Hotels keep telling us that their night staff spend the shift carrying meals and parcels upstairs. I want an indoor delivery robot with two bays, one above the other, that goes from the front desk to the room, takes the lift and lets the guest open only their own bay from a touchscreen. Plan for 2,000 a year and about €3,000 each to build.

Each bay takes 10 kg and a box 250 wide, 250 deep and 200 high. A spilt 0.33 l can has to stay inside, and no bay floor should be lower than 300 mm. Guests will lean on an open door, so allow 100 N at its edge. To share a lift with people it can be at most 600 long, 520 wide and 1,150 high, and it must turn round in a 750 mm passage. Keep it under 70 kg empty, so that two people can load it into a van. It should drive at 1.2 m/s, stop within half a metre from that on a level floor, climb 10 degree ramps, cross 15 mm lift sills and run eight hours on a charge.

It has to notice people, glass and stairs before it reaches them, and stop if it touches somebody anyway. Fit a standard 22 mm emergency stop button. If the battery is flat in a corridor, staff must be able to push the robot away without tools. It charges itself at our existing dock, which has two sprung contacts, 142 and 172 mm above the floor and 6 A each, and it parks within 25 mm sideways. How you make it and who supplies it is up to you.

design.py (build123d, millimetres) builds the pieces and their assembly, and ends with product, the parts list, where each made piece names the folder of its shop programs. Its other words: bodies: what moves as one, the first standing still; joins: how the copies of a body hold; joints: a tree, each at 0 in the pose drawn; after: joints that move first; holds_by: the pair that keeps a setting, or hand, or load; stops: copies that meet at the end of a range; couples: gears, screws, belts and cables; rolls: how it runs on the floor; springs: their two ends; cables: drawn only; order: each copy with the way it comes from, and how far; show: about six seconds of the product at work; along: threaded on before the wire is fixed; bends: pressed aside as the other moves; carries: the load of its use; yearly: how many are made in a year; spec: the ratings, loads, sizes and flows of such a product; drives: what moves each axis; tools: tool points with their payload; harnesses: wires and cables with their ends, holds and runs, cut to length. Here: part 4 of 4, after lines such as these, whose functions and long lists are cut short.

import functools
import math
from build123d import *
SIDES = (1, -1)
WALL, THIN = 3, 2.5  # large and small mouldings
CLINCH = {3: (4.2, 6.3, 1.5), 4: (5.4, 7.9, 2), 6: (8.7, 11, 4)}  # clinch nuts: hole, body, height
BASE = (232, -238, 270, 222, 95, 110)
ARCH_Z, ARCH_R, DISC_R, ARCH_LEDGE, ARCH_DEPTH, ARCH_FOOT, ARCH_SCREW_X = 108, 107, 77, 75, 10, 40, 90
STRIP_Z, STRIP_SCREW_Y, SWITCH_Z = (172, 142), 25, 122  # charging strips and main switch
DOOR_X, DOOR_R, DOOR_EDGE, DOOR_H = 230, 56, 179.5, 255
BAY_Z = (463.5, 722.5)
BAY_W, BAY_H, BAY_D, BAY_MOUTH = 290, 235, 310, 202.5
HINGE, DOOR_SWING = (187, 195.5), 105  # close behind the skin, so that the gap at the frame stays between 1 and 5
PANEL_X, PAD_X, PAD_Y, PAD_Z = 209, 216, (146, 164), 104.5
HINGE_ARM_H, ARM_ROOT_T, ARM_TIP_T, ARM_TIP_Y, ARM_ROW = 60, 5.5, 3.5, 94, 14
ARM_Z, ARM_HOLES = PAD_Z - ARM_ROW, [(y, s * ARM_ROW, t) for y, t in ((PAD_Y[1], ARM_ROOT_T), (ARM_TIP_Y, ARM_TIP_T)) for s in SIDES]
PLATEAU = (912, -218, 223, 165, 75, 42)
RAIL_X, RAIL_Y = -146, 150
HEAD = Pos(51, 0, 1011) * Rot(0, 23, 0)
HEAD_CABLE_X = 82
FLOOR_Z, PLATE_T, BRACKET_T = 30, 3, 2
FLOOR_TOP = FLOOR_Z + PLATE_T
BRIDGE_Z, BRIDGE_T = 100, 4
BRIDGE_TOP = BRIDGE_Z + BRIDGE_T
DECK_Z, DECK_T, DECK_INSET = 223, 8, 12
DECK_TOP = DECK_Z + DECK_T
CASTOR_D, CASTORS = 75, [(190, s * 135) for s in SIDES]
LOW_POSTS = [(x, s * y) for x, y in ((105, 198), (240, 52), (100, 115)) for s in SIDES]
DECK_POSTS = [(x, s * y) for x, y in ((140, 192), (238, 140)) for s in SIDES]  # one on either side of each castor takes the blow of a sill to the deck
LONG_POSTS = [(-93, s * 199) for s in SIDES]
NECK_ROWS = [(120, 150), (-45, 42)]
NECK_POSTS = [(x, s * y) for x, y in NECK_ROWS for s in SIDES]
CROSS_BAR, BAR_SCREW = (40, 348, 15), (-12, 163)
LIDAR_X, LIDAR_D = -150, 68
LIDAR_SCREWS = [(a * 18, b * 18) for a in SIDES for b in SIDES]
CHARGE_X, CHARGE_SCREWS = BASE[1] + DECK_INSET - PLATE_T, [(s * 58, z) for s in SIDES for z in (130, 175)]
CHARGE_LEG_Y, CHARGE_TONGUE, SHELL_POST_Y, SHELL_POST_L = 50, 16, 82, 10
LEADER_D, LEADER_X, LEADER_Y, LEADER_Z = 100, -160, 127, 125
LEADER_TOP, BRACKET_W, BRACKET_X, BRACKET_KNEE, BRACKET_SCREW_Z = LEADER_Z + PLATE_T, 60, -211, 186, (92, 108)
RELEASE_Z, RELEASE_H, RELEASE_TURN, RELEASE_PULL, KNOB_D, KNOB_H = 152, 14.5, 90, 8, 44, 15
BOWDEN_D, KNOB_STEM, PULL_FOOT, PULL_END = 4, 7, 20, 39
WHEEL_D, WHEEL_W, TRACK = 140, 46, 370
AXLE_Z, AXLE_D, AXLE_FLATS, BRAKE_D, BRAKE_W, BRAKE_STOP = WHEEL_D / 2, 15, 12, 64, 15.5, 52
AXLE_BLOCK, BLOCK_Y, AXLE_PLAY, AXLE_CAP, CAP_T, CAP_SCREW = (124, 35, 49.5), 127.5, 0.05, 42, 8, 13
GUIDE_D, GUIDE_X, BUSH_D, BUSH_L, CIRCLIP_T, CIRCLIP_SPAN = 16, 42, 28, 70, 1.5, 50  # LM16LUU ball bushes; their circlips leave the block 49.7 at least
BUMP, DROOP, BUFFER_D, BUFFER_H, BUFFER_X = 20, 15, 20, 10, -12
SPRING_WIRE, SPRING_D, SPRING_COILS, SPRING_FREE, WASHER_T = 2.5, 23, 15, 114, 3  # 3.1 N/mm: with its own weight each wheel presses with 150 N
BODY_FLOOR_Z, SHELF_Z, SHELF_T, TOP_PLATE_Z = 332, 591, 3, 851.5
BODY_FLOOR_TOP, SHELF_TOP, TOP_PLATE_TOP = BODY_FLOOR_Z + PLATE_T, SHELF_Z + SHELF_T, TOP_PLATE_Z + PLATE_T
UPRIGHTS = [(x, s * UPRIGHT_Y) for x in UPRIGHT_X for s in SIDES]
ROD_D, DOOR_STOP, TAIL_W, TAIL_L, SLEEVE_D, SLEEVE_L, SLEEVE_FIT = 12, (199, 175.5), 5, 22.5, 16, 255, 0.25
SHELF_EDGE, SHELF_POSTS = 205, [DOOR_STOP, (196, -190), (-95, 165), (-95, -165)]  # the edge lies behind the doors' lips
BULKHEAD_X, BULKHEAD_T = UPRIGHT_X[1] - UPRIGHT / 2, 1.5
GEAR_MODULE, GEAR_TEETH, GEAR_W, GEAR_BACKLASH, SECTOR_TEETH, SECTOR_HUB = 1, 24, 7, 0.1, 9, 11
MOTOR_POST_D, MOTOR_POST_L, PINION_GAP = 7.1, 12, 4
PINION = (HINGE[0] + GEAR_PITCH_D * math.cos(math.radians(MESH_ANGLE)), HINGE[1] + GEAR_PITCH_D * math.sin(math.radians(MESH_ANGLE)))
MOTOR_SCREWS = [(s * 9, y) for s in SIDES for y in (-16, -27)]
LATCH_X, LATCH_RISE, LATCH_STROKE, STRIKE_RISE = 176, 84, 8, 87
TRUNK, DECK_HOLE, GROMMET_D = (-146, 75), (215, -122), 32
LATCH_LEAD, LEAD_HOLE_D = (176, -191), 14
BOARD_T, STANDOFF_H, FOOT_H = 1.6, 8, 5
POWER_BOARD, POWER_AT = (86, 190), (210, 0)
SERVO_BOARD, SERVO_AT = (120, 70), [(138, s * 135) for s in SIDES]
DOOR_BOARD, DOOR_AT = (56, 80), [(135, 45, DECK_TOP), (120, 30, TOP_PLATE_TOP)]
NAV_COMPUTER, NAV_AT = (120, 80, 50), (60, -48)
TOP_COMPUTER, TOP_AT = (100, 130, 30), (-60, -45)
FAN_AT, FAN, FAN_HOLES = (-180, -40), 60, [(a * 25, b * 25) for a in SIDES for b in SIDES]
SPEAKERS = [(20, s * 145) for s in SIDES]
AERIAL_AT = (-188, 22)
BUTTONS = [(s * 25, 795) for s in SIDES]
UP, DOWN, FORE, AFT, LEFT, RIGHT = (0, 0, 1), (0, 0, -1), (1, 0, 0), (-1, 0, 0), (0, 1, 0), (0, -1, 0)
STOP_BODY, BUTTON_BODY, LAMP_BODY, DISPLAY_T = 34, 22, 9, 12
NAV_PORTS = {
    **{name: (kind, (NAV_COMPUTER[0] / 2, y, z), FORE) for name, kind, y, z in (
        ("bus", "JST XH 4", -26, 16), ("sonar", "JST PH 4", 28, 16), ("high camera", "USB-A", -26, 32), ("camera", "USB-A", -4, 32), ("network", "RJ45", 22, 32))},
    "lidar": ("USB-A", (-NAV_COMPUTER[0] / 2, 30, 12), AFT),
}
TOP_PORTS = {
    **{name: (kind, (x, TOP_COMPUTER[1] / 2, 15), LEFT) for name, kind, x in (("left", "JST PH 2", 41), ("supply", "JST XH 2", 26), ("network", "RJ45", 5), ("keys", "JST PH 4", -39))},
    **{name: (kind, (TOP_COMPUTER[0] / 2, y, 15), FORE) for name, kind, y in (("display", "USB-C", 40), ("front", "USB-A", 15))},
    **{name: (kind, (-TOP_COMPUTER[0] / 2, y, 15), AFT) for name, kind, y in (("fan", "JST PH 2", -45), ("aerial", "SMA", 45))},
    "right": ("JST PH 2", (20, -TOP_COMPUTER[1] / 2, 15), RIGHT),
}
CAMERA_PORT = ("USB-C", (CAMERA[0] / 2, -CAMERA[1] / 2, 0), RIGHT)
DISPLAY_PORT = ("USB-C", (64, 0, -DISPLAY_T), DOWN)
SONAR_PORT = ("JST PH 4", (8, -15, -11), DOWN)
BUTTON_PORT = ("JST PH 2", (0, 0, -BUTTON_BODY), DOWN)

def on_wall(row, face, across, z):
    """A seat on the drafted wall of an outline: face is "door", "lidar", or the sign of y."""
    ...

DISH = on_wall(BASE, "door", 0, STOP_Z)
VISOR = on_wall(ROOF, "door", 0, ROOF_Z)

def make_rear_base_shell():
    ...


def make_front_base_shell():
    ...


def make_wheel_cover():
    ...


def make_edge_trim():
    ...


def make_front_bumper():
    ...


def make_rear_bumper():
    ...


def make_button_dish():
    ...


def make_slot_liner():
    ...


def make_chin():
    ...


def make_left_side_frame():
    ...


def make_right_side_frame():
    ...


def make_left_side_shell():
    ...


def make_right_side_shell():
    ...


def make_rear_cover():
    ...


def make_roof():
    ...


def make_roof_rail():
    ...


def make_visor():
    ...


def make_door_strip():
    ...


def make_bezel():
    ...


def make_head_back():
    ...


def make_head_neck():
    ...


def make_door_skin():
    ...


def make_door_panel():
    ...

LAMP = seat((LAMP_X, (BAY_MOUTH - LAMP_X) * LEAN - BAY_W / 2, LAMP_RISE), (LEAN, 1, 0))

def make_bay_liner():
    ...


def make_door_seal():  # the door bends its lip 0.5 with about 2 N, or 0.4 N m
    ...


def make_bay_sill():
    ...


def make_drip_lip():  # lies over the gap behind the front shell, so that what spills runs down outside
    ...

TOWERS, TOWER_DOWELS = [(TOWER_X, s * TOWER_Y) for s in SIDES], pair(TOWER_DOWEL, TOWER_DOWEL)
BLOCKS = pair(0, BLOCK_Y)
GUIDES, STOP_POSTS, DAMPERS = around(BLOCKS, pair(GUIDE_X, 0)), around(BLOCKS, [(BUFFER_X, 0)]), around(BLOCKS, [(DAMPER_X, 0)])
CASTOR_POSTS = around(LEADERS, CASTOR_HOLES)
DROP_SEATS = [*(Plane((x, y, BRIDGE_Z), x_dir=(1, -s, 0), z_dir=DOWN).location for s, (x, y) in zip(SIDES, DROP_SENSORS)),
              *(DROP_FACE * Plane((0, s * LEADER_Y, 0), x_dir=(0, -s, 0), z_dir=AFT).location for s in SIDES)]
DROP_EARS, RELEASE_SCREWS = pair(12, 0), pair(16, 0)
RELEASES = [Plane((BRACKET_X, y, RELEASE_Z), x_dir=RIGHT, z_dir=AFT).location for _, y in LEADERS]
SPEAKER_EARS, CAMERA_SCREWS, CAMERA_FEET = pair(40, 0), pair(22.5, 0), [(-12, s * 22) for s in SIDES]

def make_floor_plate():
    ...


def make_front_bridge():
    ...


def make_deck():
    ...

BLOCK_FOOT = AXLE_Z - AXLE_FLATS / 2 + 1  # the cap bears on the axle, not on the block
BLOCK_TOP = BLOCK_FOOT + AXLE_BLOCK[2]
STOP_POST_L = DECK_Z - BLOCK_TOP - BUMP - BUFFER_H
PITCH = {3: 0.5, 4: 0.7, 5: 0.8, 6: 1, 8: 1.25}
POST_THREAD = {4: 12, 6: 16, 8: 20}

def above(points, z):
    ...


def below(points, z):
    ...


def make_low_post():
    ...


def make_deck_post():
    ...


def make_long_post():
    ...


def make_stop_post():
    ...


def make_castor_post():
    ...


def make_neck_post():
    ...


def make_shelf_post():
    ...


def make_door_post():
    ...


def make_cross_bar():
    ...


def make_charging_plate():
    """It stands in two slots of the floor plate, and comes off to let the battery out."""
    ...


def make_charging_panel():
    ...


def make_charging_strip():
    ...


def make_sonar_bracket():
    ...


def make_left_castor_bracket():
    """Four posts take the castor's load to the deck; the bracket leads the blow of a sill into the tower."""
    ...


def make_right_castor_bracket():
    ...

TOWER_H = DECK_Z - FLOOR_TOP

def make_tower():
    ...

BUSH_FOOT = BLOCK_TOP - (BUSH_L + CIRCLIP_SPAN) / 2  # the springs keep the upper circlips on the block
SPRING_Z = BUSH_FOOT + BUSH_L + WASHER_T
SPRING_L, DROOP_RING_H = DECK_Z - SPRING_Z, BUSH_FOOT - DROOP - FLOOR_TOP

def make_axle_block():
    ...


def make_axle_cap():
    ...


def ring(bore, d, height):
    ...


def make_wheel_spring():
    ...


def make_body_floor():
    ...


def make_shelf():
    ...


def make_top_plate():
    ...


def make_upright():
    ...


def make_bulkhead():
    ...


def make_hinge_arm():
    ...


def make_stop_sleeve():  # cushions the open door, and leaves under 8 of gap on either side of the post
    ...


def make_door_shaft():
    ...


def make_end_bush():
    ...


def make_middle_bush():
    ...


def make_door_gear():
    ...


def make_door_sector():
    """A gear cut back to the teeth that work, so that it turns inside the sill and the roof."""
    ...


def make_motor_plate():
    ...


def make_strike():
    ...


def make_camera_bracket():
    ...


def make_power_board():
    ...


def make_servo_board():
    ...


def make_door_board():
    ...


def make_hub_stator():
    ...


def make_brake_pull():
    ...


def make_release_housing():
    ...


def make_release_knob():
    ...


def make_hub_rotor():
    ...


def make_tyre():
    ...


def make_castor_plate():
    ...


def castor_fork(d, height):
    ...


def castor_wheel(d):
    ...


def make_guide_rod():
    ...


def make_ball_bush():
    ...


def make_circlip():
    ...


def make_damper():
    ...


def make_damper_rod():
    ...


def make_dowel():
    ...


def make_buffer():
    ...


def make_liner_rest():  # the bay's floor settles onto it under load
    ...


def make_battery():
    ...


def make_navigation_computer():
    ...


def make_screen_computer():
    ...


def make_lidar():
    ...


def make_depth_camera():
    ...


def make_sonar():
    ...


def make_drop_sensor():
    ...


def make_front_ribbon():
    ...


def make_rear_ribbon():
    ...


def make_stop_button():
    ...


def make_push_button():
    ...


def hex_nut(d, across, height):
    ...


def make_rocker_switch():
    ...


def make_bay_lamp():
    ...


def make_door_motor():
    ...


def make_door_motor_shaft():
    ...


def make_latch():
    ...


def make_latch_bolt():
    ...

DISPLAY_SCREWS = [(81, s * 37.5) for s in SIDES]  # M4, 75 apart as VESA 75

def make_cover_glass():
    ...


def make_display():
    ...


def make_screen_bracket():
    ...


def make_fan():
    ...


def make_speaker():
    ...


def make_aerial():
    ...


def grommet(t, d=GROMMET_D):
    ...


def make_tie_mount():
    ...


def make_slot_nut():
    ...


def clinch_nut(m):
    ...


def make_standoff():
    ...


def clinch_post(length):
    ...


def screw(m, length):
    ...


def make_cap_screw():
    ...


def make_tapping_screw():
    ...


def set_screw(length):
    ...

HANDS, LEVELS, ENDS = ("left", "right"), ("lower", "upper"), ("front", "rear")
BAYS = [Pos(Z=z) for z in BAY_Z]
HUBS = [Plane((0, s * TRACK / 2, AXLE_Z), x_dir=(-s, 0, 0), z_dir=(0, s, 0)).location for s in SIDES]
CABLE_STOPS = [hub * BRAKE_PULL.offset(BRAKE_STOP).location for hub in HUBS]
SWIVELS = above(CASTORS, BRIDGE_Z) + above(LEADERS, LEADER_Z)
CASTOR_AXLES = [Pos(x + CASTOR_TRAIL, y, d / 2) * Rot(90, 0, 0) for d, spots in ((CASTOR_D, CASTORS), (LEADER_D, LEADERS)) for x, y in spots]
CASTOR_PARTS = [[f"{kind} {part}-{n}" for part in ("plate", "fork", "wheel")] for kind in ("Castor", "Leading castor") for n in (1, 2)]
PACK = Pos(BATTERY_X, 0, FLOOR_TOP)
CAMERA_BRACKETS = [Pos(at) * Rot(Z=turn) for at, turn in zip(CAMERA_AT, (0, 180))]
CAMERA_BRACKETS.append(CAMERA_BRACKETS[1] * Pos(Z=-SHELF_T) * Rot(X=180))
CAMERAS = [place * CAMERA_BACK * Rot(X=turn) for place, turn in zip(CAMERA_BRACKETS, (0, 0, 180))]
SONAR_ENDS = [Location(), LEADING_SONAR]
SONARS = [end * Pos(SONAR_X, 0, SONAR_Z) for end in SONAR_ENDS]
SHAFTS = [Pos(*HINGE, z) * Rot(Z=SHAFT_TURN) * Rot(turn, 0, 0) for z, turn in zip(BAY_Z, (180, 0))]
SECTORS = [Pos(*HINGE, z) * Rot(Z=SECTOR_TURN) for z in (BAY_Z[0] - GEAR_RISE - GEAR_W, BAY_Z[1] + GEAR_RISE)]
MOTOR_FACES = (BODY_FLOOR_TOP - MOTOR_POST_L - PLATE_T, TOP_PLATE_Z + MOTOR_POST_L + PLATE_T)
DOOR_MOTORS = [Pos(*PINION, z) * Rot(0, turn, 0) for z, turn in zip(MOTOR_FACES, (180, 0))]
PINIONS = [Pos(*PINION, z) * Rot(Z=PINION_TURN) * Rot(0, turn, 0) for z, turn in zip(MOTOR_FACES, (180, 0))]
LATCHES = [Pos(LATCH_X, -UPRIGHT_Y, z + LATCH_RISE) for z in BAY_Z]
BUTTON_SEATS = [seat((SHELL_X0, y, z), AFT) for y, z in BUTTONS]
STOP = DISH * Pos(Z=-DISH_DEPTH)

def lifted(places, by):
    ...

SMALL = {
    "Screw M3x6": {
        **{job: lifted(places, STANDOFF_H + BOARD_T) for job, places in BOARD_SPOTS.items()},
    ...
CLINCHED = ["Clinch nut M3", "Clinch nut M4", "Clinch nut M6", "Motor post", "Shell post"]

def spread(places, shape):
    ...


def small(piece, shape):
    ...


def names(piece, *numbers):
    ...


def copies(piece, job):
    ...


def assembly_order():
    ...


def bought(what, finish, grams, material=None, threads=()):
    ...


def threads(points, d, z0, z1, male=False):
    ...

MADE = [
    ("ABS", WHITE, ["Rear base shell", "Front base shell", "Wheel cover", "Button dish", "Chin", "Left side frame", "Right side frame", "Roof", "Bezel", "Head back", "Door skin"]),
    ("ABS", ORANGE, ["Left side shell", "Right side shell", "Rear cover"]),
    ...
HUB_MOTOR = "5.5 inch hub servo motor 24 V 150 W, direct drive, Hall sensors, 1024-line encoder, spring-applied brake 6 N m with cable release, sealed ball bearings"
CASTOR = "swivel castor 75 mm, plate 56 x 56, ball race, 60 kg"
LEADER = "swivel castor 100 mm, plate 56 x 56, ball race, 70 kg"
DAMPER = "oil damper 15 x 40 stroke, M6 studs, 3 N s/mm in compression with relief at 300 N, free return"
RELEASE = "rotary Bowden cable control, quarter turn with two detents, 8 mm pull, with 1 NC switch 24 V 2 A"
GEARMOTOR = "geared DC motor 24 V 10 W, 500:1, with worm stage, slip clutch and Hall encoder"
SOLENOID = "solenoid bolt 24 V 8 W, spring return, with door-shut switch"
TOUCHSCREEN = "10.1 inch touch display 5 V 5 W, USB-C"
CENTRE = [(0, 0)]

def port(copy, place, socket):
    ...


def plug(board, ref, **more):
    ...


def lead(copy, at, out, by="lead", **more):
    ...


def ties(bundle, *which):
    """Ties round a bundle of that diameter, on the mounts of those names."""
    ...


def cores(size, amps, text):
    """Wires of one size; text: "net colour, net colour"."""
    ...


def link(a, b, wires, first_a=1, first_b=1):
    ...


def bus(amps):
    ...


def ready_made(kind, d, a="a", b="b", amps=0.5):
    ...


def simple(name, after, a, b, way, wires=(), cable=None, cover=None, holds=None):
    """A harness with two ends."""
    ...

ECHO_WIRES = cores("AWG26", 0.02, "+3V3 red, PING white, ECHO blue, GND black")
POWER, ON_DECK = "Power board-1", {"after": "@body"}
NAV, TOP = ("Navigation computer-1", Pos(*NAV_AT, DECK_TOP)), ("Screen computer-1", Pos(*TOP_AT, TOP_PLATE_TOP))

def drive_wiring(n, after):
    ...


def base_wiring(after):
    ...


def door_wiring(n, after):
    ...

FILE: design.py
def trunk(after):
    x, y = TRUNK
    keys = {f"key {n}": {**port(f"Push button-{n}", place, BUTTON_PORT), "keyed": f"label {n}"} for n, place in enumerate(BUTTON_SEATS[:2], 1)}
    return {
        "name": "Trunk", "after": after,
        "ends": {"out": plug("Door board-1", "J2", **ON_DECK), "last": plug("Door board-2", "J1"), "onward": plug("Door board-2", "J2", keyed="label"), **keys, "camera": port("Depth camera-2", CAMERAS[1], CAMERA_PORT),
                 "high camera": port("Depth camera-3", CAMERAS[2], CAMERA_PORT), "sonar": port("Sonar-2", SONARS[1], SONAR_PORT),
                 **{f"nav {name}": {**port(*NAV, NAV_PORTS[name]), **ON_DECK} for name in ("network", "camera", "high camera", "sonar")}, **{name: port(*TOP, TOP_PORTS[name]) for name in ("supply", "network", "keys")}},
        "holds": {**ties(9, "neck 1", "neck 2", "lower 1", "lower 2"), **ties(6, "upper 1", "upper 2"), **ties(4, "top 1", "top 2"), "crown": {"at": (x, y, TOP_PLATE_TOP + 8), "along": UP}},
        "runs": [{"via": ["neck 1", 175, (-20, 5, 308), (-68, 15, 308), "neck 2", 195, (-135, 40, 312), (x, y, 335), "lower 1", 117, "lower 2", 147, (x + 3, y, SHELF_Z), "upper 1", 117, "upper 2", 62, "crown"],
                  "cover": "braid"},
                 ["neck 1", 130, (92, 15, 308), (112, 48, 288), "out"], ["neck 1", 170, (105, 0, 306), (165, -10, 298), "nav network"], ["neck 1", 190, (105, -12, 306), (172, -42, 298), "nav camera"],
                 ["lower 2", 170, (x - 2, y + 5, SHELF_Z), (-175, 108, 625), "camera"], ["lower 2", 155, (-152, 95, 572), (-185, 120, 566), "high camera"],
                 {"via": ["lower 1", 255, (-160, 60, 452), (-175, 40, 375), (-195, 22, 352), "sonar"], "cover": "sleeve"},
                 ["neck 1", 190, (105, -20, 306), (168, -66, 294), "nav high camera"], ["neck 1", 160, (100, 5, 302), (150, -8, 270), "nav sonar"],
                 *(["upper 2", length, (-150, y - 15, 835), (-160, at[0] - 10, 800), name] for name, at, length in zip(keys, BUTTONS, (150, 180))),
                 ["crown", 90, (-120, 60, 885), "keys"], ["crown", 150, (-110, 92, 896), (-62, 78, 878), "network"], ["top 2", 110, (0, 58, 868), "supply"],
                 ["crown", 105, (-122, 100, 880), "top 1", 138, "top 2", 90, (88, 28, 892), "last"], ["top 2", 85, (86, 46, 894), "onward"]],
        "wires": [*link("out", "last", bus(1.7) + cores("AWG22", 0.8, "DOORS orange")), *link("nav sonar", "sonar", ECHO_WIRES), *link("onward", "supply", bus(0.85)[:2]),
                  *link("keys", "key 1", cores("AWG26", 0.01, "WAKE white, GND black")), *link("keys", "key 2", cores("AWG26", 0.01, "HOME blue, GND black"), 3)],
        "cables": [ready_made("Cat6", 3.8, "nav network", "network", 0.1), *(ready_made("USB cable", 3.5, name, f"nav {name}") for name in ("camera", "high camera"))],
    }


def top_wiring(after):
    z = TOP_PLATE_TOP
    return [
        simple("Front camera", after, port("Depth camera-1", CAMERAS[0], CAMERA_PORT), port(*TOP, TOP_PORTS["front"]), [160, (185, -95, 876), (145, -65, 864), "camera", 85], cable=ready_made("USB cable", 3.5), holds=ties(3.5, "camera")),
        simple("Display", "@screen bracket", port("Display-1", HEAD, DISPLAY_PORT), {**port(*TOP, TOP_PORTS["display"]), "after": "@roof"}, [190, (86, 0, 930), (HEAD_CABLE_X, 0, 905), (70, 18, 876), (35, 12, 870)],
               cable=ready_made("USB cable", 3.5, amps=1)),
        simple("Fan", after, lead("Fan-1", (FAN_AT[0] + 15, FAN_AT[1] - FAN / 2, z + 8), RIGHT, row=FORE, pitch=1.2), port(*TOP, TOP_PORTS["fan"]), [65], cores("AWG26", 0.2, "+5V red, GND black")),
        simple("Aerial", after, lead("Aerial-1", (AERIAL_AT[0] + 22, AERIAL_AT[1], z + 5), FORE), port(*TOP, TOP_PORTS["aerial"]), [55], cable=ready_made("coax", 1.8, amps=0.1)),
        *(simple(f"{hand.title()} speaker", after, lead(f"Speaker-{n}", (x - 20, y - s * 15, z + 9), (0, -s, 0), row=FORE, pitch=1.2), port(*TOP, TOP_PORTS[hand]), [(115, 58)[n - 1]], cores("AWG26", 0.8, "SPK+ red, SPK- black"), cover="twisted")
          for n, (hand, s, (x, y)) in enumerate(zip(HANDS, SIDES, SPEAKERS), 1)),
    ]


def harnesses():
    boards, deck, top = copies("Screw M3x6", "base boards")[0], copies("Screw M8x25", "tower heads")[0], copies("Screw M3x6", "upper board")[0]
    return [*drive_wiring(1, boards), *drive_wiring(2, boards), *base_wiring(deck), *door_wiring(1, "@lower door"), *door_wiring(2, top), trunk(top), *top_wiring(top)]


if __name__ == "__main__":
    assembly = Compound(children=[
        Pos(Z=FLOOR_Z) * make_floor_plate(),  # Floor plate-1
        Pos(Z=BRIDGE_Z) * make_front_bridge(),  # Front bridge-1
        Pos(Z=DECK_Z) * make_deck(),  # Deck-1
        *spread(above(LOW_POSTS, FLOOR_TOP), make_low_post()),  # Low post
        *spread(above(DECK_POSTS, BRIDGE_TOP), make_deck_post()),  # Deck post
        *spread(above(LONG_POSTS, FLOOR_TOP), make_long_post()),  # Long post
        *spread(above(STOP_POSTS, DECK_Z - STOP_POST_L), make_stop_post()),  # Stop post
        *spread(above(NECK_POSTS, DECK_TOP), make_neck_post()),  # Neck post
        *spread([Pos(x, 0, BODY_FLOOR_Z - CROSS_BAR[2]) for x, _ in NECK_ROWS], make_cross_bar()),  # Cross bar
        *spread(above(TOWERS, FLOOR_TOP), make_tower()),  # Tower
        *spread(above(CASTOR_POSTS, LEADER_TOP), make_castor_post()),  # Castor post
        Location() * make_left_castor_bracket(),  # Left castor bracket-1
        Location() * make_right_castor_bracket(),  # Right castor bracket-1
        *spread(RELEASES, make_release_housing()),  # Release housing
        *spread(RELEASES, make_release_knob()),  # Release knob
        *spread(above(GUIDES, FLOOR_TOP), make_guide_rod()),  # Guide rod
        *spread(above(GUIDES, FLOOR_TOP), ring(GUIDE_D - 0.5, BUSH_D, DROOP_RING_H)),  # Droop ring
        *spread(above(GUIDES, BUSH_FOOT), make_ball_bush()),  # Ball bush
        *spread(above(GUIDES, BLOCK_TOP - CIRCLIP_SPAN - CIRCLIP_T) + above(GUIDES, BLOCK_TOP), make_circlip()),  # Circlip
        *spread(above(GUIDES, SPRING_Z - WASHER_T), ring(17, 30, WASHER_T)),  # Spring washer
        *spread(above(GUIDES, SPRING_Z), make_wheel_spring()),  # Wheel spring
        *spread(above(DAMPERS, DECK_Z), make_damper()),  # Damper
        *spread(above(DAMPERS, BLOCK_TOP), make_damper_rod()),  # Damper rod
        *spread(above(BLOCKS, BLOCK_FOOT), make_axle_block()),  # Axle block
        *spread(above(BLOCKS, AXLE_Z - AXLE_FLATS / 2 - CAP_T), make_axle_cap()),  # Axle cap
        *spread(HUBS, make_hub_stator()),  # Hub stator
        *spread(HUBS, make_brake_pull()),  # Brake pull
        *spread(HUBS, make_hub_rotor()),  # Hub rotor
        *spread(HUBS, make_tyre()),  # Tyre
        *spread(SWIVELS[:2], make_castor_plate()),  # Castor plate
        *spread(SWIVELS[:2], castor_fork(CASTOR_D, BRIDGE_Z)),  # Castor fork
        *spread(CASTOR_AXLES[:2], castor_wheel(CASTOR_D)),  # Castor wheel
        *spread(SWIVELS[2:], make_castor_plate()),  # Leading castor plate
        *spread(SWIVELS[2:], castor_fork(LEADER_D, LEADER_Z)),  # Leading castor fork
        *spread(CASTOR_AXLES[2:], castor_wheel(LEADER_D)),  # Leading castor wheel
        PACK * make_battery(),  # Battery-1
        Pos(X=CHARGE_X) * make_charging_plate(),  # Charging plate-1
        Pos(X=CHARGE_X - WALL) * make_charging_panel(),  # Charging panel-1
        *spread([Pos(CHARGE_X - WALL, 0, z) for z in STRIP_Z], make_charging_strip()),  # Charging strip
        Plane((CHARGE_X - WALL, 0, SWITCH_Z), x_dir=(0, 1, 0), z_dir=AFT).location * make_rocker_switch(),  # Main switch-1
        Pos(*POWER_AT, BRIDGE_TOP + STANDOFF_H) * make_power_board(),  # Power board-1
        *spread(above(SERVO_AT, BRIDGE_TOP + STANDOFF_H), make_servo_board()),  # Servo board
        *spread([Pos(x, y, z + STANDOFF_H) for x, y, z in DOOR_AT], make_door_board()),  # Door board
        Pos(*NAV_AT, DECK_TOP) * make_navigation_computer(),  # Navigation computer-1
        *spread(DROP_SEATS[:2], make_drop_sensor()),  # Drop sensor
        *spread(DROP_SEATS[2:], make_drop_sensor()),  # Leading drop sensor
        Pos(LIDAR_X, 0, DECK_TOP) * make_lidar(),  # Lidar-1
        *spread(lifted(SONAR_ENDS, DECK_TOP), make_sonar_bracket()),  # Sonar bracket
        *spread(SONARS, make_sonar()),  # Sonar
        Pos(Z=BODY_FLOOR_Z) * make_body_floor(),  # Body floor-1
        Pos(Z=SHELF_Z) * make_shelf(),  # Shelf-1
        Pos(Z=TOP_PLATE_Z) * make_top_plate(),  # Top plate-1
        *spread(above(UPRIGHTS, BODY_FLOOR_TOP), make_upright()),  # Upright
        *spread(above(SHELF_POSTS, BODY_FLOOR_TOP), make_shelf_post()),  # Shelf post
        Pos(*DOOR_STOP, SHELF_TOP) * make_door_post(),  # Door post-1
        Pos(*DOOR_STOP, SHELF_TOP + 8) * set_screw(20),  # Stud-1
        *spread([Pos(*DOOR_STOP, z) for z in (BODY_FLOOR_TOP, SHELF_TOP)], make_stop_sleeve()),  # Stop sleeve
        *spread([Pos(BULKHEAD_X - BULKHEAD_T, 0, z) for z in BAY_Z], make_bulkhead()),  # Bulkhead
        *spread(BAYS, make_bay_liner()),  # Bay liner
        *spread(BAYS, make_bay_sill()),  # Bay sill
        Location() * make_drip_lip(),  # Drip lip-1
        *spread([place * LAMP for place in BAYS], make_bay_lamp()),  # Bay lamp
        *spread([Pos(BAY_MOUTH, 0, z) for z in BAY_Z], make_door_seal()),  # Door seal
        *spread([BAYS[0] * Rot(180, 0, 0), BAYS[1]], make_door_skin()),  # Door skin
        *spread([Pos(PANEL_X - WALL, 0, z) for z in BAY_Z], make_door_panel()),  # Door panel
        Pos(DOOR_X, 0, BAY_Z[1] + DOOR_H / 2 - 0.5) * make_door_strip(),  # Door strip-1
        *spread([Pos(*HINGE, z + s * ARM_Z - HINGE_ARM_H / 2) for z in BAY_Z for s in SIDES], make_hinge_arm()),  # Hinge arm
        *spread(lifted(BAYS, STRIKE_RISE), make_strike()),  # Strike
        *spread(SHAFTS, make_door_shaft()),  # Door shaft
        *spread(above([HINGE], BODY_FLOOR_TOP) + below([HINGE], TOP_PLATE_Z), make_end_bush()),  # End bush
        Pos(*HINGE, SHELF_TOP) * make_middle_bush(),  # Middle bush-1
        *spread(SECTORS, make_door_sector()),  # Door sector
        *spread(lifted(PINIONS, -PINION_GAP - GEAR_W), make_door_gear()),  # Door gear
        *spread([Pos(*PINION, MOTOR_FACES[0]), Pos(*PINION, MOTOR_FACES[1] - PLATE_T)], make_motor_plate()),  # Motor plate
        *spread(DOOR_MOTORS, make_door_motor()),  # Door motor
        *spread(PINIONS, make_door_motor_shaft()),  # Door motor shaft
        *spread(LATCHES, make_latch()),  # Latch
        *spread(LATCHES, make_latch_bolt()),  # Latch bolt
        Pos(*TOP_AT, TOP_PLATE_TOP) * make_screen_computer(),  # Screen computer-1
        *spread(CAMERA_BRACKETS, make_camera_bracket()),  # Camera bracket
        *spread(CAMERAS, make_depth_camera()),  # Depth camera
        Pos(*FAN_AT, TOP_PLATE_TOP) * make_fan(),  # Fan-1
        *spread(above(SPEAKERS, TOP_PLATE_TOP), make_speaker()),  # Speaker
        Pos(*AERIAL_AT, TOP_PLATE_TOP) * make_aerial(),  # Aerial-1
        Pos(*DECK_HOLE, DECK_Z) * grommet(DECK_T),  # Deck grommet-1
        *spread([Pos(*TRUNK, z) for z in (BODY_FLOOR_Z, SHELF_Z, TOP_PLATE_Z)], grommet(PLATE_T)),  # Grommet
        *spread(above([LATCH_LEAD], BODY_FLOOR_Z) + above([LATCH_LEAD], TOP_PLATE_Z), grommet(PLATE_T, LEAD_HOLE_D)),  # Lead grommet
        Location() * make_rear_base_shell(),  # Rear base shell-1
        Location() * make_front_base_shell(),  # Front base shell-1
        *spread([on_wall(BASE, s, 0, ARCH_Z) for s in SIDES], make_wheel_cover()),  # Wheel cover
        *spread([on_wall(BASE, s, 0, ARCH_FOOT) for s in SIDES], make_edge_trim()),  # Edge trim
        Location() * make_front_bumper(),  # Front bumper-1
        Location() * make_rear_bumper(),  # Rear bumper-1
        Location() * make_front_ribbon(),  # Front ribbon-1
        Location() * make_rear_ribbon(),  # Rear ribbon-1
        DISH * make_button_dish(),  # Button dish-1
        STOP * make_stop_button(),  # Stop button-1
        STOP * Pos(Z=-THIN) * hex_nut(22, 27, -4),  # Stop nut-1
        Location() * make_slot_liner(),  # Slot liner-1
        Location() * make_chin(),  # Chin-1
        Location() * make_left_side_frame(),  # Left side frame-1
        Location() * make_right_side_frame(),  # Right side frame-1
        Location() * make_left_side_shell(),  # Left side shell-1
        Location() * make_right_side_shell(),  # Right side shell-1
        Location() * make_rear_cover(),  # Rear cover-1
        *spread(BUTTON_SEATS, make_push_button()),  # Push button
        *spread(lifted(BUTTON_SEATS, -WALL), hex_nut(16, 19, -4)),  # Button nut
        Location() * make_roof(),  # Roof-1
        *spread([Pos(RAIL_X, s * RAIL_Y, PLATEAU[0]) for s in SIDES], make_roof_rail()),  # Roof rail
        VISOR * make_visor(),  # Visor-1
        Location() * make_head_neck(),  # Head neck-1
        HEAD * make_head_back(),  # Head back-1
        HEAD * make_bezel(),  # Bezel-1
        HEAD * make_cover_glass(),  # Cover glass-1
        HEAD * make_display(),  # Display-1
        Location() * make_screen_bracket(),  # Screen bracket-1
        *small("Screw M3x6", screw(3, 6)),  # Screw M3x6
        *small("Screw M3x8", screw(3, 8)),  # Screw M3x8
        *small("Screw M3x12", screw(3, 12)),  # Screw M3x12
        *small("Screw M4x6", screw(4, 6)),  # Screw M4x6
        *small("Screw M4x8", screw(4, 8)),  # Screw M4x8
        *small("Screw M4x10", screw(4, 10)),  # Screw M4x10
        *small("Screw M4x12", screw(4, 12)),  # Screw M4x12
        *small("Screw M4x20", screw(4, 20)),  # Screw M4x20
        *small("Screw M5x12", screw(5, 12)),  # Screw M5x12
        *small("Screw M6x12", screw(6, 12)),  # Screw M6x12
        *small("Screw M6x16", screw(6, 16)),  # Screw M6x16
        *small("Screw M8x20", screw(8, 20)),  # Screw M8x20
        *small("Screw M8x25", screw(8, 25)),  # Screw M8x25
        *small("Cap screw", make_cap_screw()),  # Cap screw
        *small("Dowel", make_dowel()),  # Dowel
        *small("Tapping screw", make_tapping_screw()),  # Tapping screw
        *small("Nut M4", hex_nut(4, 7, 3.2)),  # Nut M4
        *small("Nut M6", hex_nut(6, 10, 5.2)),  # Nut M6
        *small("Set screw", set_screw(5)),  # Set screw
        *small("Slot nut", make_slot_nut()),  # Slot nut
        *small("Standoff", make_standoff()),  # Standoff
        *small("Motor post", clinch_post(MOTOR_POST_L)),  # Motor post
        *small("Shell post", clinch_post(SHELL_POST_L)),  # Shell post
        *small("Clinch nut M3", clinch_nut(3)),  # Clinch nut M3
        *small("Clinch nut M4", clinch_nut(4)),  # Clinch nut M4
        *small("Clinch nut M6", clinch_nut(6)),  # Clinch nut M6
        *small("Liner rest", make_liner_rest()),  # Liner rest
        *small("Buffer", make_buffer()),  # Buffer
        *small("Tie mount", make_tie_mount()),  # Tie mount
    ])

product = {
    "name": "Hotel delivery robot",
    "yearly": 2000,
    "pieces": {
        **{name: {"folder": name.lower().replace(" ", "_"), "material": material, "finish": finish} for material, finish, some in MADE for name in some},
        "Hub stator": bought(HUB_MOTOR, "steel", 1550),
        "Hub rotor": bought(HUB_MOTOR, "aluminium", 1000),
        "Tyre": bought(HUB_MOTOR, "black rubber", 250),
        "Castor plate": bought(CASTOR, "zinc steel", 140),
        "Castor fork": bought(CASTOR, "zinc steel", 130),
        "Castor wheel": bought(CASTOR, "dark grey plastic", 110),
        "Leading castor plate": bought(LEADER, "zinc steel", 140),
        "Leading castor fork": bought(LEADER, "zinc steel", 160),
        "Leading castor wheel": bought(LEADER, "dark grey plastic", 180),
        "Brake pull": bought(HUB_MOTOR, "steel", 5),
        "Release housing": bought(RELEASE, "black plastic", 45, threads=threads(RELEASE_SCREWS, 4, 0, 7)),
        "Release knob": bought(RELEASE, "dark grey plastic", 12),
        "Guide rod": bought("linear shaft 16 g6 x 190, hardened and ground, tapped M8 at both ends", "steel", 280, threads=[*threads(CENTRE, 8, 0, POST_THREAD[8]), *threads(CENTRE, 8, TOWER_H, TOWER_H - POST_THREAD[8])]),
        "Ball bush": bought("linear ball bearing LM16LUU, 16 x 28 x 70", "steel", 145),
        "Circlip": bought("circlip DIN 471 28 x 1.5", "blackened steel", 3),
        "Spring washer": {"bought": "ISO7089 M16"},
        "Droop ring": bought("rubber washer 15.5 x 28 x 6.5", "black rubber", 3, "rubber"),
        "Damper": bought(DAMPER, "black paint", 55, threads=threads(CENTRE, 6, 0, 16, True)),
        "Damper rod": bought(DAMPER, "chrome", 17, threads=threads(CENTRE, 6, 0, -10, True)),
        "Dowel": bought("dowel pin ISO 8734 4 m6 x 12", "steel", 1),
        "Buffer": bought("rubber buffer 20 x 10 with M6 x 10 stud", "black rubber", 10, "rubber", threads(CENTRE, 6, 0, -10, True)),
        "Liner rest": bought("self-adhesive rubber bumper 22 x 10", "black rubber", 4, "rubber"),
        "Battery": bought("LiFePO4 battery pack 25.6 V 30 Ah, 30 A (60 A for 10 s), with BMS protection, 30 A fuse, thermistor, RS485, rack ears and handle", "#1f5fb4 plastic", 9000),
        "Main switch": {"bought": "SWITCH rocker", "finish": "black plastic"},
        "Navigation computer": bought("fanless navigation computer 24 V 15 W with CAN, USB and Ethernet", "dark grey paint", 550, "aluminium"),
        "Screen computer": bought("Android box computer 24 V 12 W with 4G, Wi-Fi and audio amplifier", "dark grey paint", 400, "aluminium"),
        "Lidar": bought("2D lidar sensor 25 m, 5 V 2 W", "black plastic", 190, threads=threads(LIDAR_SCREWS, 3, 0, 7)),
        "Depth camera": bought("depth camera 90 x 25 x 25, 5 V 2 W, USB-C", "black plastic", 72, threads=[{"male": False, "d": 3, "pitch": PITCH[3], "from": [0, y, 0], "to": [6, y, 0]} for y, _ in CAMERA_SCREWS]),
        "Sonar": bought("ultrasonic range sensor 3.3 V, two transducers", "dark grey plastic", 25),
        "Drop sensor": bought("infrared time-of-flight drop sensor 3.3 V, 15 degree beam, 20 to 1300 mm", "black plastic", 5),
        "Leading drop sensor": bought("infrared laser time-of-flight drop sensor 3.3 V, 3 degree beam, 100 to 1800 mm", "black plastic", 5),
        "Front ribbon": bought("ribbon switch 8 x 3, 670 long, self-adhesive, 24 V, with 8k2 end resistor", "black rubber", 25, "rubber"),
        "Rear ribbon": bought("ribbon switch 8 x 3, 620 long, self-adhesive, 24 V, with 8k2 end resistor", "black rubber", 23, "rubber"),
        "Stop button": bought("emergency stop button 22 mm, 2 NC, 24 V 3 A", "#8a1418 plastic", 30, threads=threads(CENTRE, 22, 0, -12, True)),
        "Stop nut": bought("panel nut M22 x 1", "black plastic", 2, threads=threads(CENTRE, 22, 0, -4)),
        "Push button": bought("push button 16 mm, 1 NO, 24 V 2 A", "stainless steel", 14, threads=threads(CENTRE, 16, 0, -12, True)),
        "Button nut": bought("panel nut M16 x 1", "nickel", 3, threads=threads(CENTRE, 16, 0, -4)),
        "Door motor": bought(GEARMOTOR, "zinc steel", 170, threads=threads(MOTOR_SCREWS, 3, 0, 7)),
        "Door motor shaft": bought(GEARMOTOR, "steel", 7),
        "Latch": bought(SOLENOID, "zinc steel", 120),
        "Latch bolt": bought(SOLENOID, "steel", 10),
        "Bay lamp": bought("LED courtesy lamp 24 V 0.5 W, self-adhesive flange", "white plastic", 3),
        "Cover glass": bought(TOUCHSCREEN, "black plastic", 50),
        "Display": bought(TOUCHSCREEN, "#7db4d4 plastic", 480, threads=threads(DISPLAY_SCREWS, 4, -DISPLAY_T, 7.5 - DISPLAY_T)),
        "Fan": bought("fan 60 x 15, 5 V 1 W", "black plastic", 35),
        "Speaker": bought("box speaker 4 ohm 3 W", "black plastic", 35),
        "Aerial": bought("4G and Wi-Fi puck aerial, self-adhesive", "black plastic", 30),
        "Grommet": bought("rubber grommet 32 x 28 for 3 mm plate", "black rubber", 3, "rubber"),
        "Deck grommet": bought("rubber grommet 32 x 28 for 8 mm plate", "black rubber", 4, "rubber"),
        "Lead grommet": bought("rubber grommet 14 x 10 for 3 mm plate", "black rubber", 1, "rubber"),
        "Tie mount": bought("cable tie mount 19 x 19, self-adhesive", "black plastic", 1),
        **{name: {"bought": name.replace("Screw", "ISO7380")} for name in SMALL if name.startswith("Screw")},
        "Screw M4x8": {"bought": "ISO7380 M4x8", "finish": "blackened steel"},
        "Screw M4x10": {"bought": "ISO7380 M4x10", "finish": "blackened steel"},
        "Screw M4x12": {"bought": "ISO7380 M4x12", "finish": "blackened steel"},
        "Tapping screw": {"bought": "TAPPING 3.5x13"},
        "Cap screw": {"bought": "ISO4762 M6x25"},
        **{f"Nut M{m}": {"bought": f"ISO4032 M{m}"} for m in (4, 6)},
        "Set screw": {"bought": "ISO4026 M4x5"},
        "Stud": {"bought": "ISO4026 M4x20"},
        **{f"Clinch nut M{m}": {"bought": f"CLINCH M{m}"} for m in CLINCH},
        "Motor post": {"bought": f"STANDOFF M4x{MOTOR_POST_L}"},
        "Shell post": {"bought": f"STANDOFF M4x{SHELL_POST_L}"},
        "Slot nut": bought("T-slot nut M4, slot 6, with spring ball", "zinc steel", 2, threads=threads(CENTRE, 4, -0.6, -5)),
        "Standoff": bought("hexagon standoff M3 x 8, male-female", "brass", 1, threads=threads(CENTRE, 3, 0, -6, True) + threads(CENTRE, 3, STANDOFF_H, STANDOFF_H - 6.5)),
    },
    "bodies": {
        "chassis": ["Floor plate-1"],
        **{f"{hand} slider": [*(f"{piece}-{n}" for piece in ("Axle block", "Axle cap", "Hub stator", "Damper rod")), *names("Ball bush", 2 * n - 1, 2 * n), *names("Spring washer", 2 * n - 1, 2 * n),
                              *names("Circlip", 2 * n - 1, 2 * n, 2 * n + 3, 2 * n + 4), *copies("Cap screw", f"{hand} cap")] for n, hand in enumerate(HANDS, 1)},
        **{f"{hand} {name}": [f"{piece}-{n}"] for name, piece in (("knob", "Release knob"), ("pull", "Brake pull")) for n, hand in enumerate(HANDS, 1)},
        **{f"{hand} wheel": [f"Hub rotor-{n}", f"Tyre-{n}"] for n, hand in enumerate(HANDS, 1)},
        **{f"castor fork {n}": [fork] for n, (_, fork, _) in enumerate(CASTOR_PARTS, 1)},
        **{f"castor wheel {n}": [wheel] for n, (_, _, wheel) in enumerate(CASTOR_PARTS, 1)},
        **{f"{name} door": [f"Door skin-{n}", f"Door panel-{n}", *names("Hinge arm", 2 * n - 1, 2 * n), f"Strike-{n}", f"Door shaft-{n}", f"Door sector-{n}", *copies("Set screw", name),
                            *copies("Tapping screw", f"{name} arms"), *copies("Tapping screw", f"{name} panel"),
                            *(["Door strip-1"] if name == "upper" else [])] for n, name in enumerate(LEVELS, 1)},
        **{f"{name} pinion": [f"Door motor shaft-{n}", f"Door gear-{n}"] for n, name in enumerate(LEVELS, 1)},
        **{f"{name} bolt": [f"Latch bolt-{n}"] for n, name in enumerate(LEVELS, 1)},
    },
    "joins": [
        *([copy, host, "press"] for host in SMALL["Dowel"] for copy in copies("Dowel", host)),
        ["End bush-1", "Body floor-1", "press"], ["End bush-2", "Top plate-1", "press"], ["Middle bush-1", "Shelf-1", "press"],  # the doors' shoulders keep them seated
        *([f"Stop sleeve-{n}", host, "press"] for n, host in enumerate(("Shelf post-1", "Door post-1"), 1)),
        *([f"Circlip-{n + k}", f"Ball bush-{n}", "snap"] for n in range(1, 5) for k in (0, 4)),
        *([copy, host, "press"] for piece in CLINCHED for host in SMALL[piece] for copy in copies(piece, host)),  # clinched: the sheet flows into a groove
        *([f"Door {gear}-{n}", f"Door {shaft}-{n}", "glue"] for gear, shaft in (("sector", "shaft"), ("gear", "motor shaft")) for n in (1, 2)),  # retaining compound; the flat carries the torque
        # From here on, glue is solvent cement between two ABS mouldings and adhesive tape elsewhere
        *([f"{piece}-{n}", f"Bay liner-{n}", "glue"] for piece in ("Door seal", "Bay lamp", "Bay sill") for n in (1, 2)),
        *([f"Edge trim-{n}", f"Wheel cover-{n}", "glue"] for n in (1, 2)),
        *([f"{end} {piece}-1", f"{end} base shell-1", "glue"] for end in ("Front", "Rear") for piece in ("bumper", "ribbon")),
        *([copy, "Roof-1", "glue"] for copy in ("Roof rail-1", "Roof rail-2", "Head neck-1")),
        ["Button dish-1", "Front base shell-1", "glue"], ["Door strip-1", "Door skin-2", "glue"], ["Cover glass-1", "Bezel-1", "glue"],
        *([copy, host, "glue"] for piece in ("Tie mount", "Liner rest") for host in SMALL[piece] for copy in copies(piece, host)),
        ["Aerial-1", "Top plate-1", "glue"], ["Drip lip-1", "Body floor-1", "glue"], ["Main switch-1", "Charging panel-1", "snap"],
    ],

    "joints": [
        *({"name": f"{hand} suspension", "type": "slide", "on": "chassis", "moves": f"{hand} slider", "at": [*at, AXLE_Z], "axis": UP, "range": [-DROOP, BUMP], "holds_by": "load"} for hand, at in zip(HANDS, BLOCKS)),
        *({"name": f"{hand} release", "type": "hinge", "on": "chassis", "moves": f"{hand} knob", "at": tuple(place.position), "axis": AFT, "range": [0, RELEASE_TURN],
           "holds_by": [f"Release housing-{n}", f"Release knob-{n}"]} for n, (hand, place) in enumerate(zip(HANDS, RELEASES), 1)),
        *({"name": f"{hand} brake pull", "type": "slide", "on": f"{hand} slider", "moves": f"{hand} pull", "at": tuple(place.position), "axis": UP, "range": [0, RELEASE_PULL]} for hand, place in zip(HANDS, CABLE_STOPS)),
        *({"name": f"{hand} wheel", "type": "hinge", "on": f"{hand} slider", "moves": f"{hand} wheel", "at": [0, s * TRACK / 2, AXLE_Z], "axis": LEFT} for hand, s in zip(HANDS, SIDES)),
        *({"name": f"castor swivel {n}", "type": "hinge", "on": "chassis", "moves": f"castor fork {n}", "at": tuple(place.position), "axis": UP} for n, place in enumerate(lifted(SWIVELS, -12), 1)),
        *({"name": f"castor wheel {n}", "type": "hinge", "on": f"castor fork {n}", "moves": f"castor wheel {n}", "at": tuple(place.position), "axis": LEFT} for n, place in enumerate(CASTOR_AXLES, 1)),
        *({"name": f"{name} bolt", "type": "slide", "on": "chassis", "moves": f"{name} bolt", "at": tuple(place.position), "axis": DOWN, "range": [0, LATCH_STROKE]} for name, place in zip(LEVELS, LATCHES)),
        # A push on a door slips the motor's clutch, until the hinge arms' tails meet the sleeve on their post
        *({"name": f"{name} door", "type": "hinge", "on": "chassis", "moves": f"{name} door", "at": [*HINGE, z], "axis": UP, "range": [0, DOOR_SWING]} for name, z in zip(LEVELS, BAY_Z)),
        *({"name": f"{name} pinion", "type": "hinge", "on": "chassis", "moves": f"{name} pinion", "at": [*PINION, z], "axis": DOWN, "range": [0, DOOR_SWING], "after": {f"{name} bolt": LATCH_STROKE}}
          for name, z in zip(LEVELS, MOTOR_FACES)),
    ],
    "stops": [
        *({"joint": f"{hand} suspension", "at": BUMP, "between": [f"Axle block-{n}", f"Buffer-{n}"]} for n, hand in enumerate(HANDS, 1)),
        *({"joint": f"{hand} suspension", "at": -DROOP, "between": [f"Ball bush-{2 * n}", f"Droop ring-{2 * n}"]} for n, hand in enumerate(HANDS, 1)),
        *({"joint": f"{name} door", "at": DOOR_SWING, "between": [f"Hinge arm-{2 * n}", f"Stop sleeve-{n}"]} for n, name in enumerate(LEVELS, 1)),
    ],
    "springs": [{"copy": f"Wheel spring-{k + 1}", "from": [f"{HANDS[k // 2]} slider", [*at, SPRING_Z]], "to": ["chassis", [*at, DECK_Z]]} for k, at in enumerate(GUIDES)],
    "couples": [
        *({"follows": f"{name} door", "drive": f"{name} pinion", "ratio": 1, "between": [f"Door sector-{n}", f"Door gear-{n}"]} for n, name in enumerate(LEVELS, 1)),
        *({"follows": f"{hand} brake pull", "drive": f"{hand} release", "ratio": RELEASE_PULL / RELEASE_TURN, "cable": True} for n, hand in enumerate(HANDS, 1)),
    ],
    # A quarter turn of each knob holds its brake open without power, so that the robot can be pushed
    "cables": [{"d": BOWDEN_D, "finish": "black plastic",
                "through": [[f"{hand} knob", tuple((knob * Pos(Z=KNOB_STEM)).position), FORE], ["chassis", (-135, s * LEADER_Y, 156), (1, s * 0.1, 0.2)], ["chassis", (-50, s * 156, 192), FORE],
                            [f"{hand} slider", tuple(stop.position), DOWN], [f"{hand} pull", tuple((stop * Pos(Z=PULL_END - BRAKE_STOP)).position), DOWN]]}
               for hand, s, knob, stop in zip(HANDS, SIDES, RELEASES, CABLE_STOPS)],
    "bends": [[f"Door seal-{n}", f"Door panel-{n}"] for n in (1, 2)],
    "drives": [
        *({"joint": f"{hand} wheel", "by": [f"Hub stator-{n}", f"Hub rotor-{n}"], "rated": 5, "peak": 12, "speed": 984, "brake": True} for n, hand in enumerate(HANDS, 1)),
        *({"joint": f"{name} pinion", "by": [f"Door motor-{n}", f"Door motor shaft-{n}"], "rated": 1.5, "peak": 2.4, "speed": 35} for n, name in enumerate(LEVELS, 1)),
        # The solenoid only pulls; its own spring throws the bolt
        *({"joint": f"{name} bolt", "by": [f"Latch-{n}", f"Latch bolt-{n}"], "rated": 5, "peak": 8, "speed": 80} for n, name in enumerate(LEVELS, 1)),
    ],
    # It travels with its lidar end ahead, and backs toward its doors at 0.2 m/s at most
    "rolls": {"along": AFT, "wheels": [*([f"{hand} wheel", f"Tyre-{n}"] for n, hand in enumerate(HANDS, 1)), *([f"castor wheel {n}", wheel] for n, (_, _, wheel) in enumerate(CASTOR_PARTS, 1))]},
    "tools": [{"on": f"Bay liner-{n}", "at": [BAY_MOUTH - BAY_D / 2, 0, z - BAY_H / 2 + 3], "payload_kg": 10} for n, z in enumerate(BAY_Z, 1)],
    "carries": [{"on": [f"Bay liner-{n}"], "newtons": 100} for n in (1, 2)],
    "harnesses": harnesses(),
    "order": assembly_order(),
    "show": [
        {"move": {"roll": 450}, "seconds": 1.5},
        {"move": {"upper bolt": LATCH_STROKE, "lower bolt": LATCH_STROKE}, "seconds": 0.2},
        {"move": {"upper pinion": DOOR_SWING, "lower pinion": DOOR_SWING}, "seconds": 3},
        {"light": True, "seconds": 0.5},
        {"move": {"upper pinion": 0, "lower pinion": 0}, "seconds": 3},
        {"move": {"upper bolt": 0, "lower bolt": 0}, "seconds": 0.2},
        {"move": {"roll": 0}, "seconds": 2.5},
    ],
    "spec": {"size": [529, 464, 1010], "grams": 55000, "volts": 25.6, "watts": 90, "run_hours": 8},
}
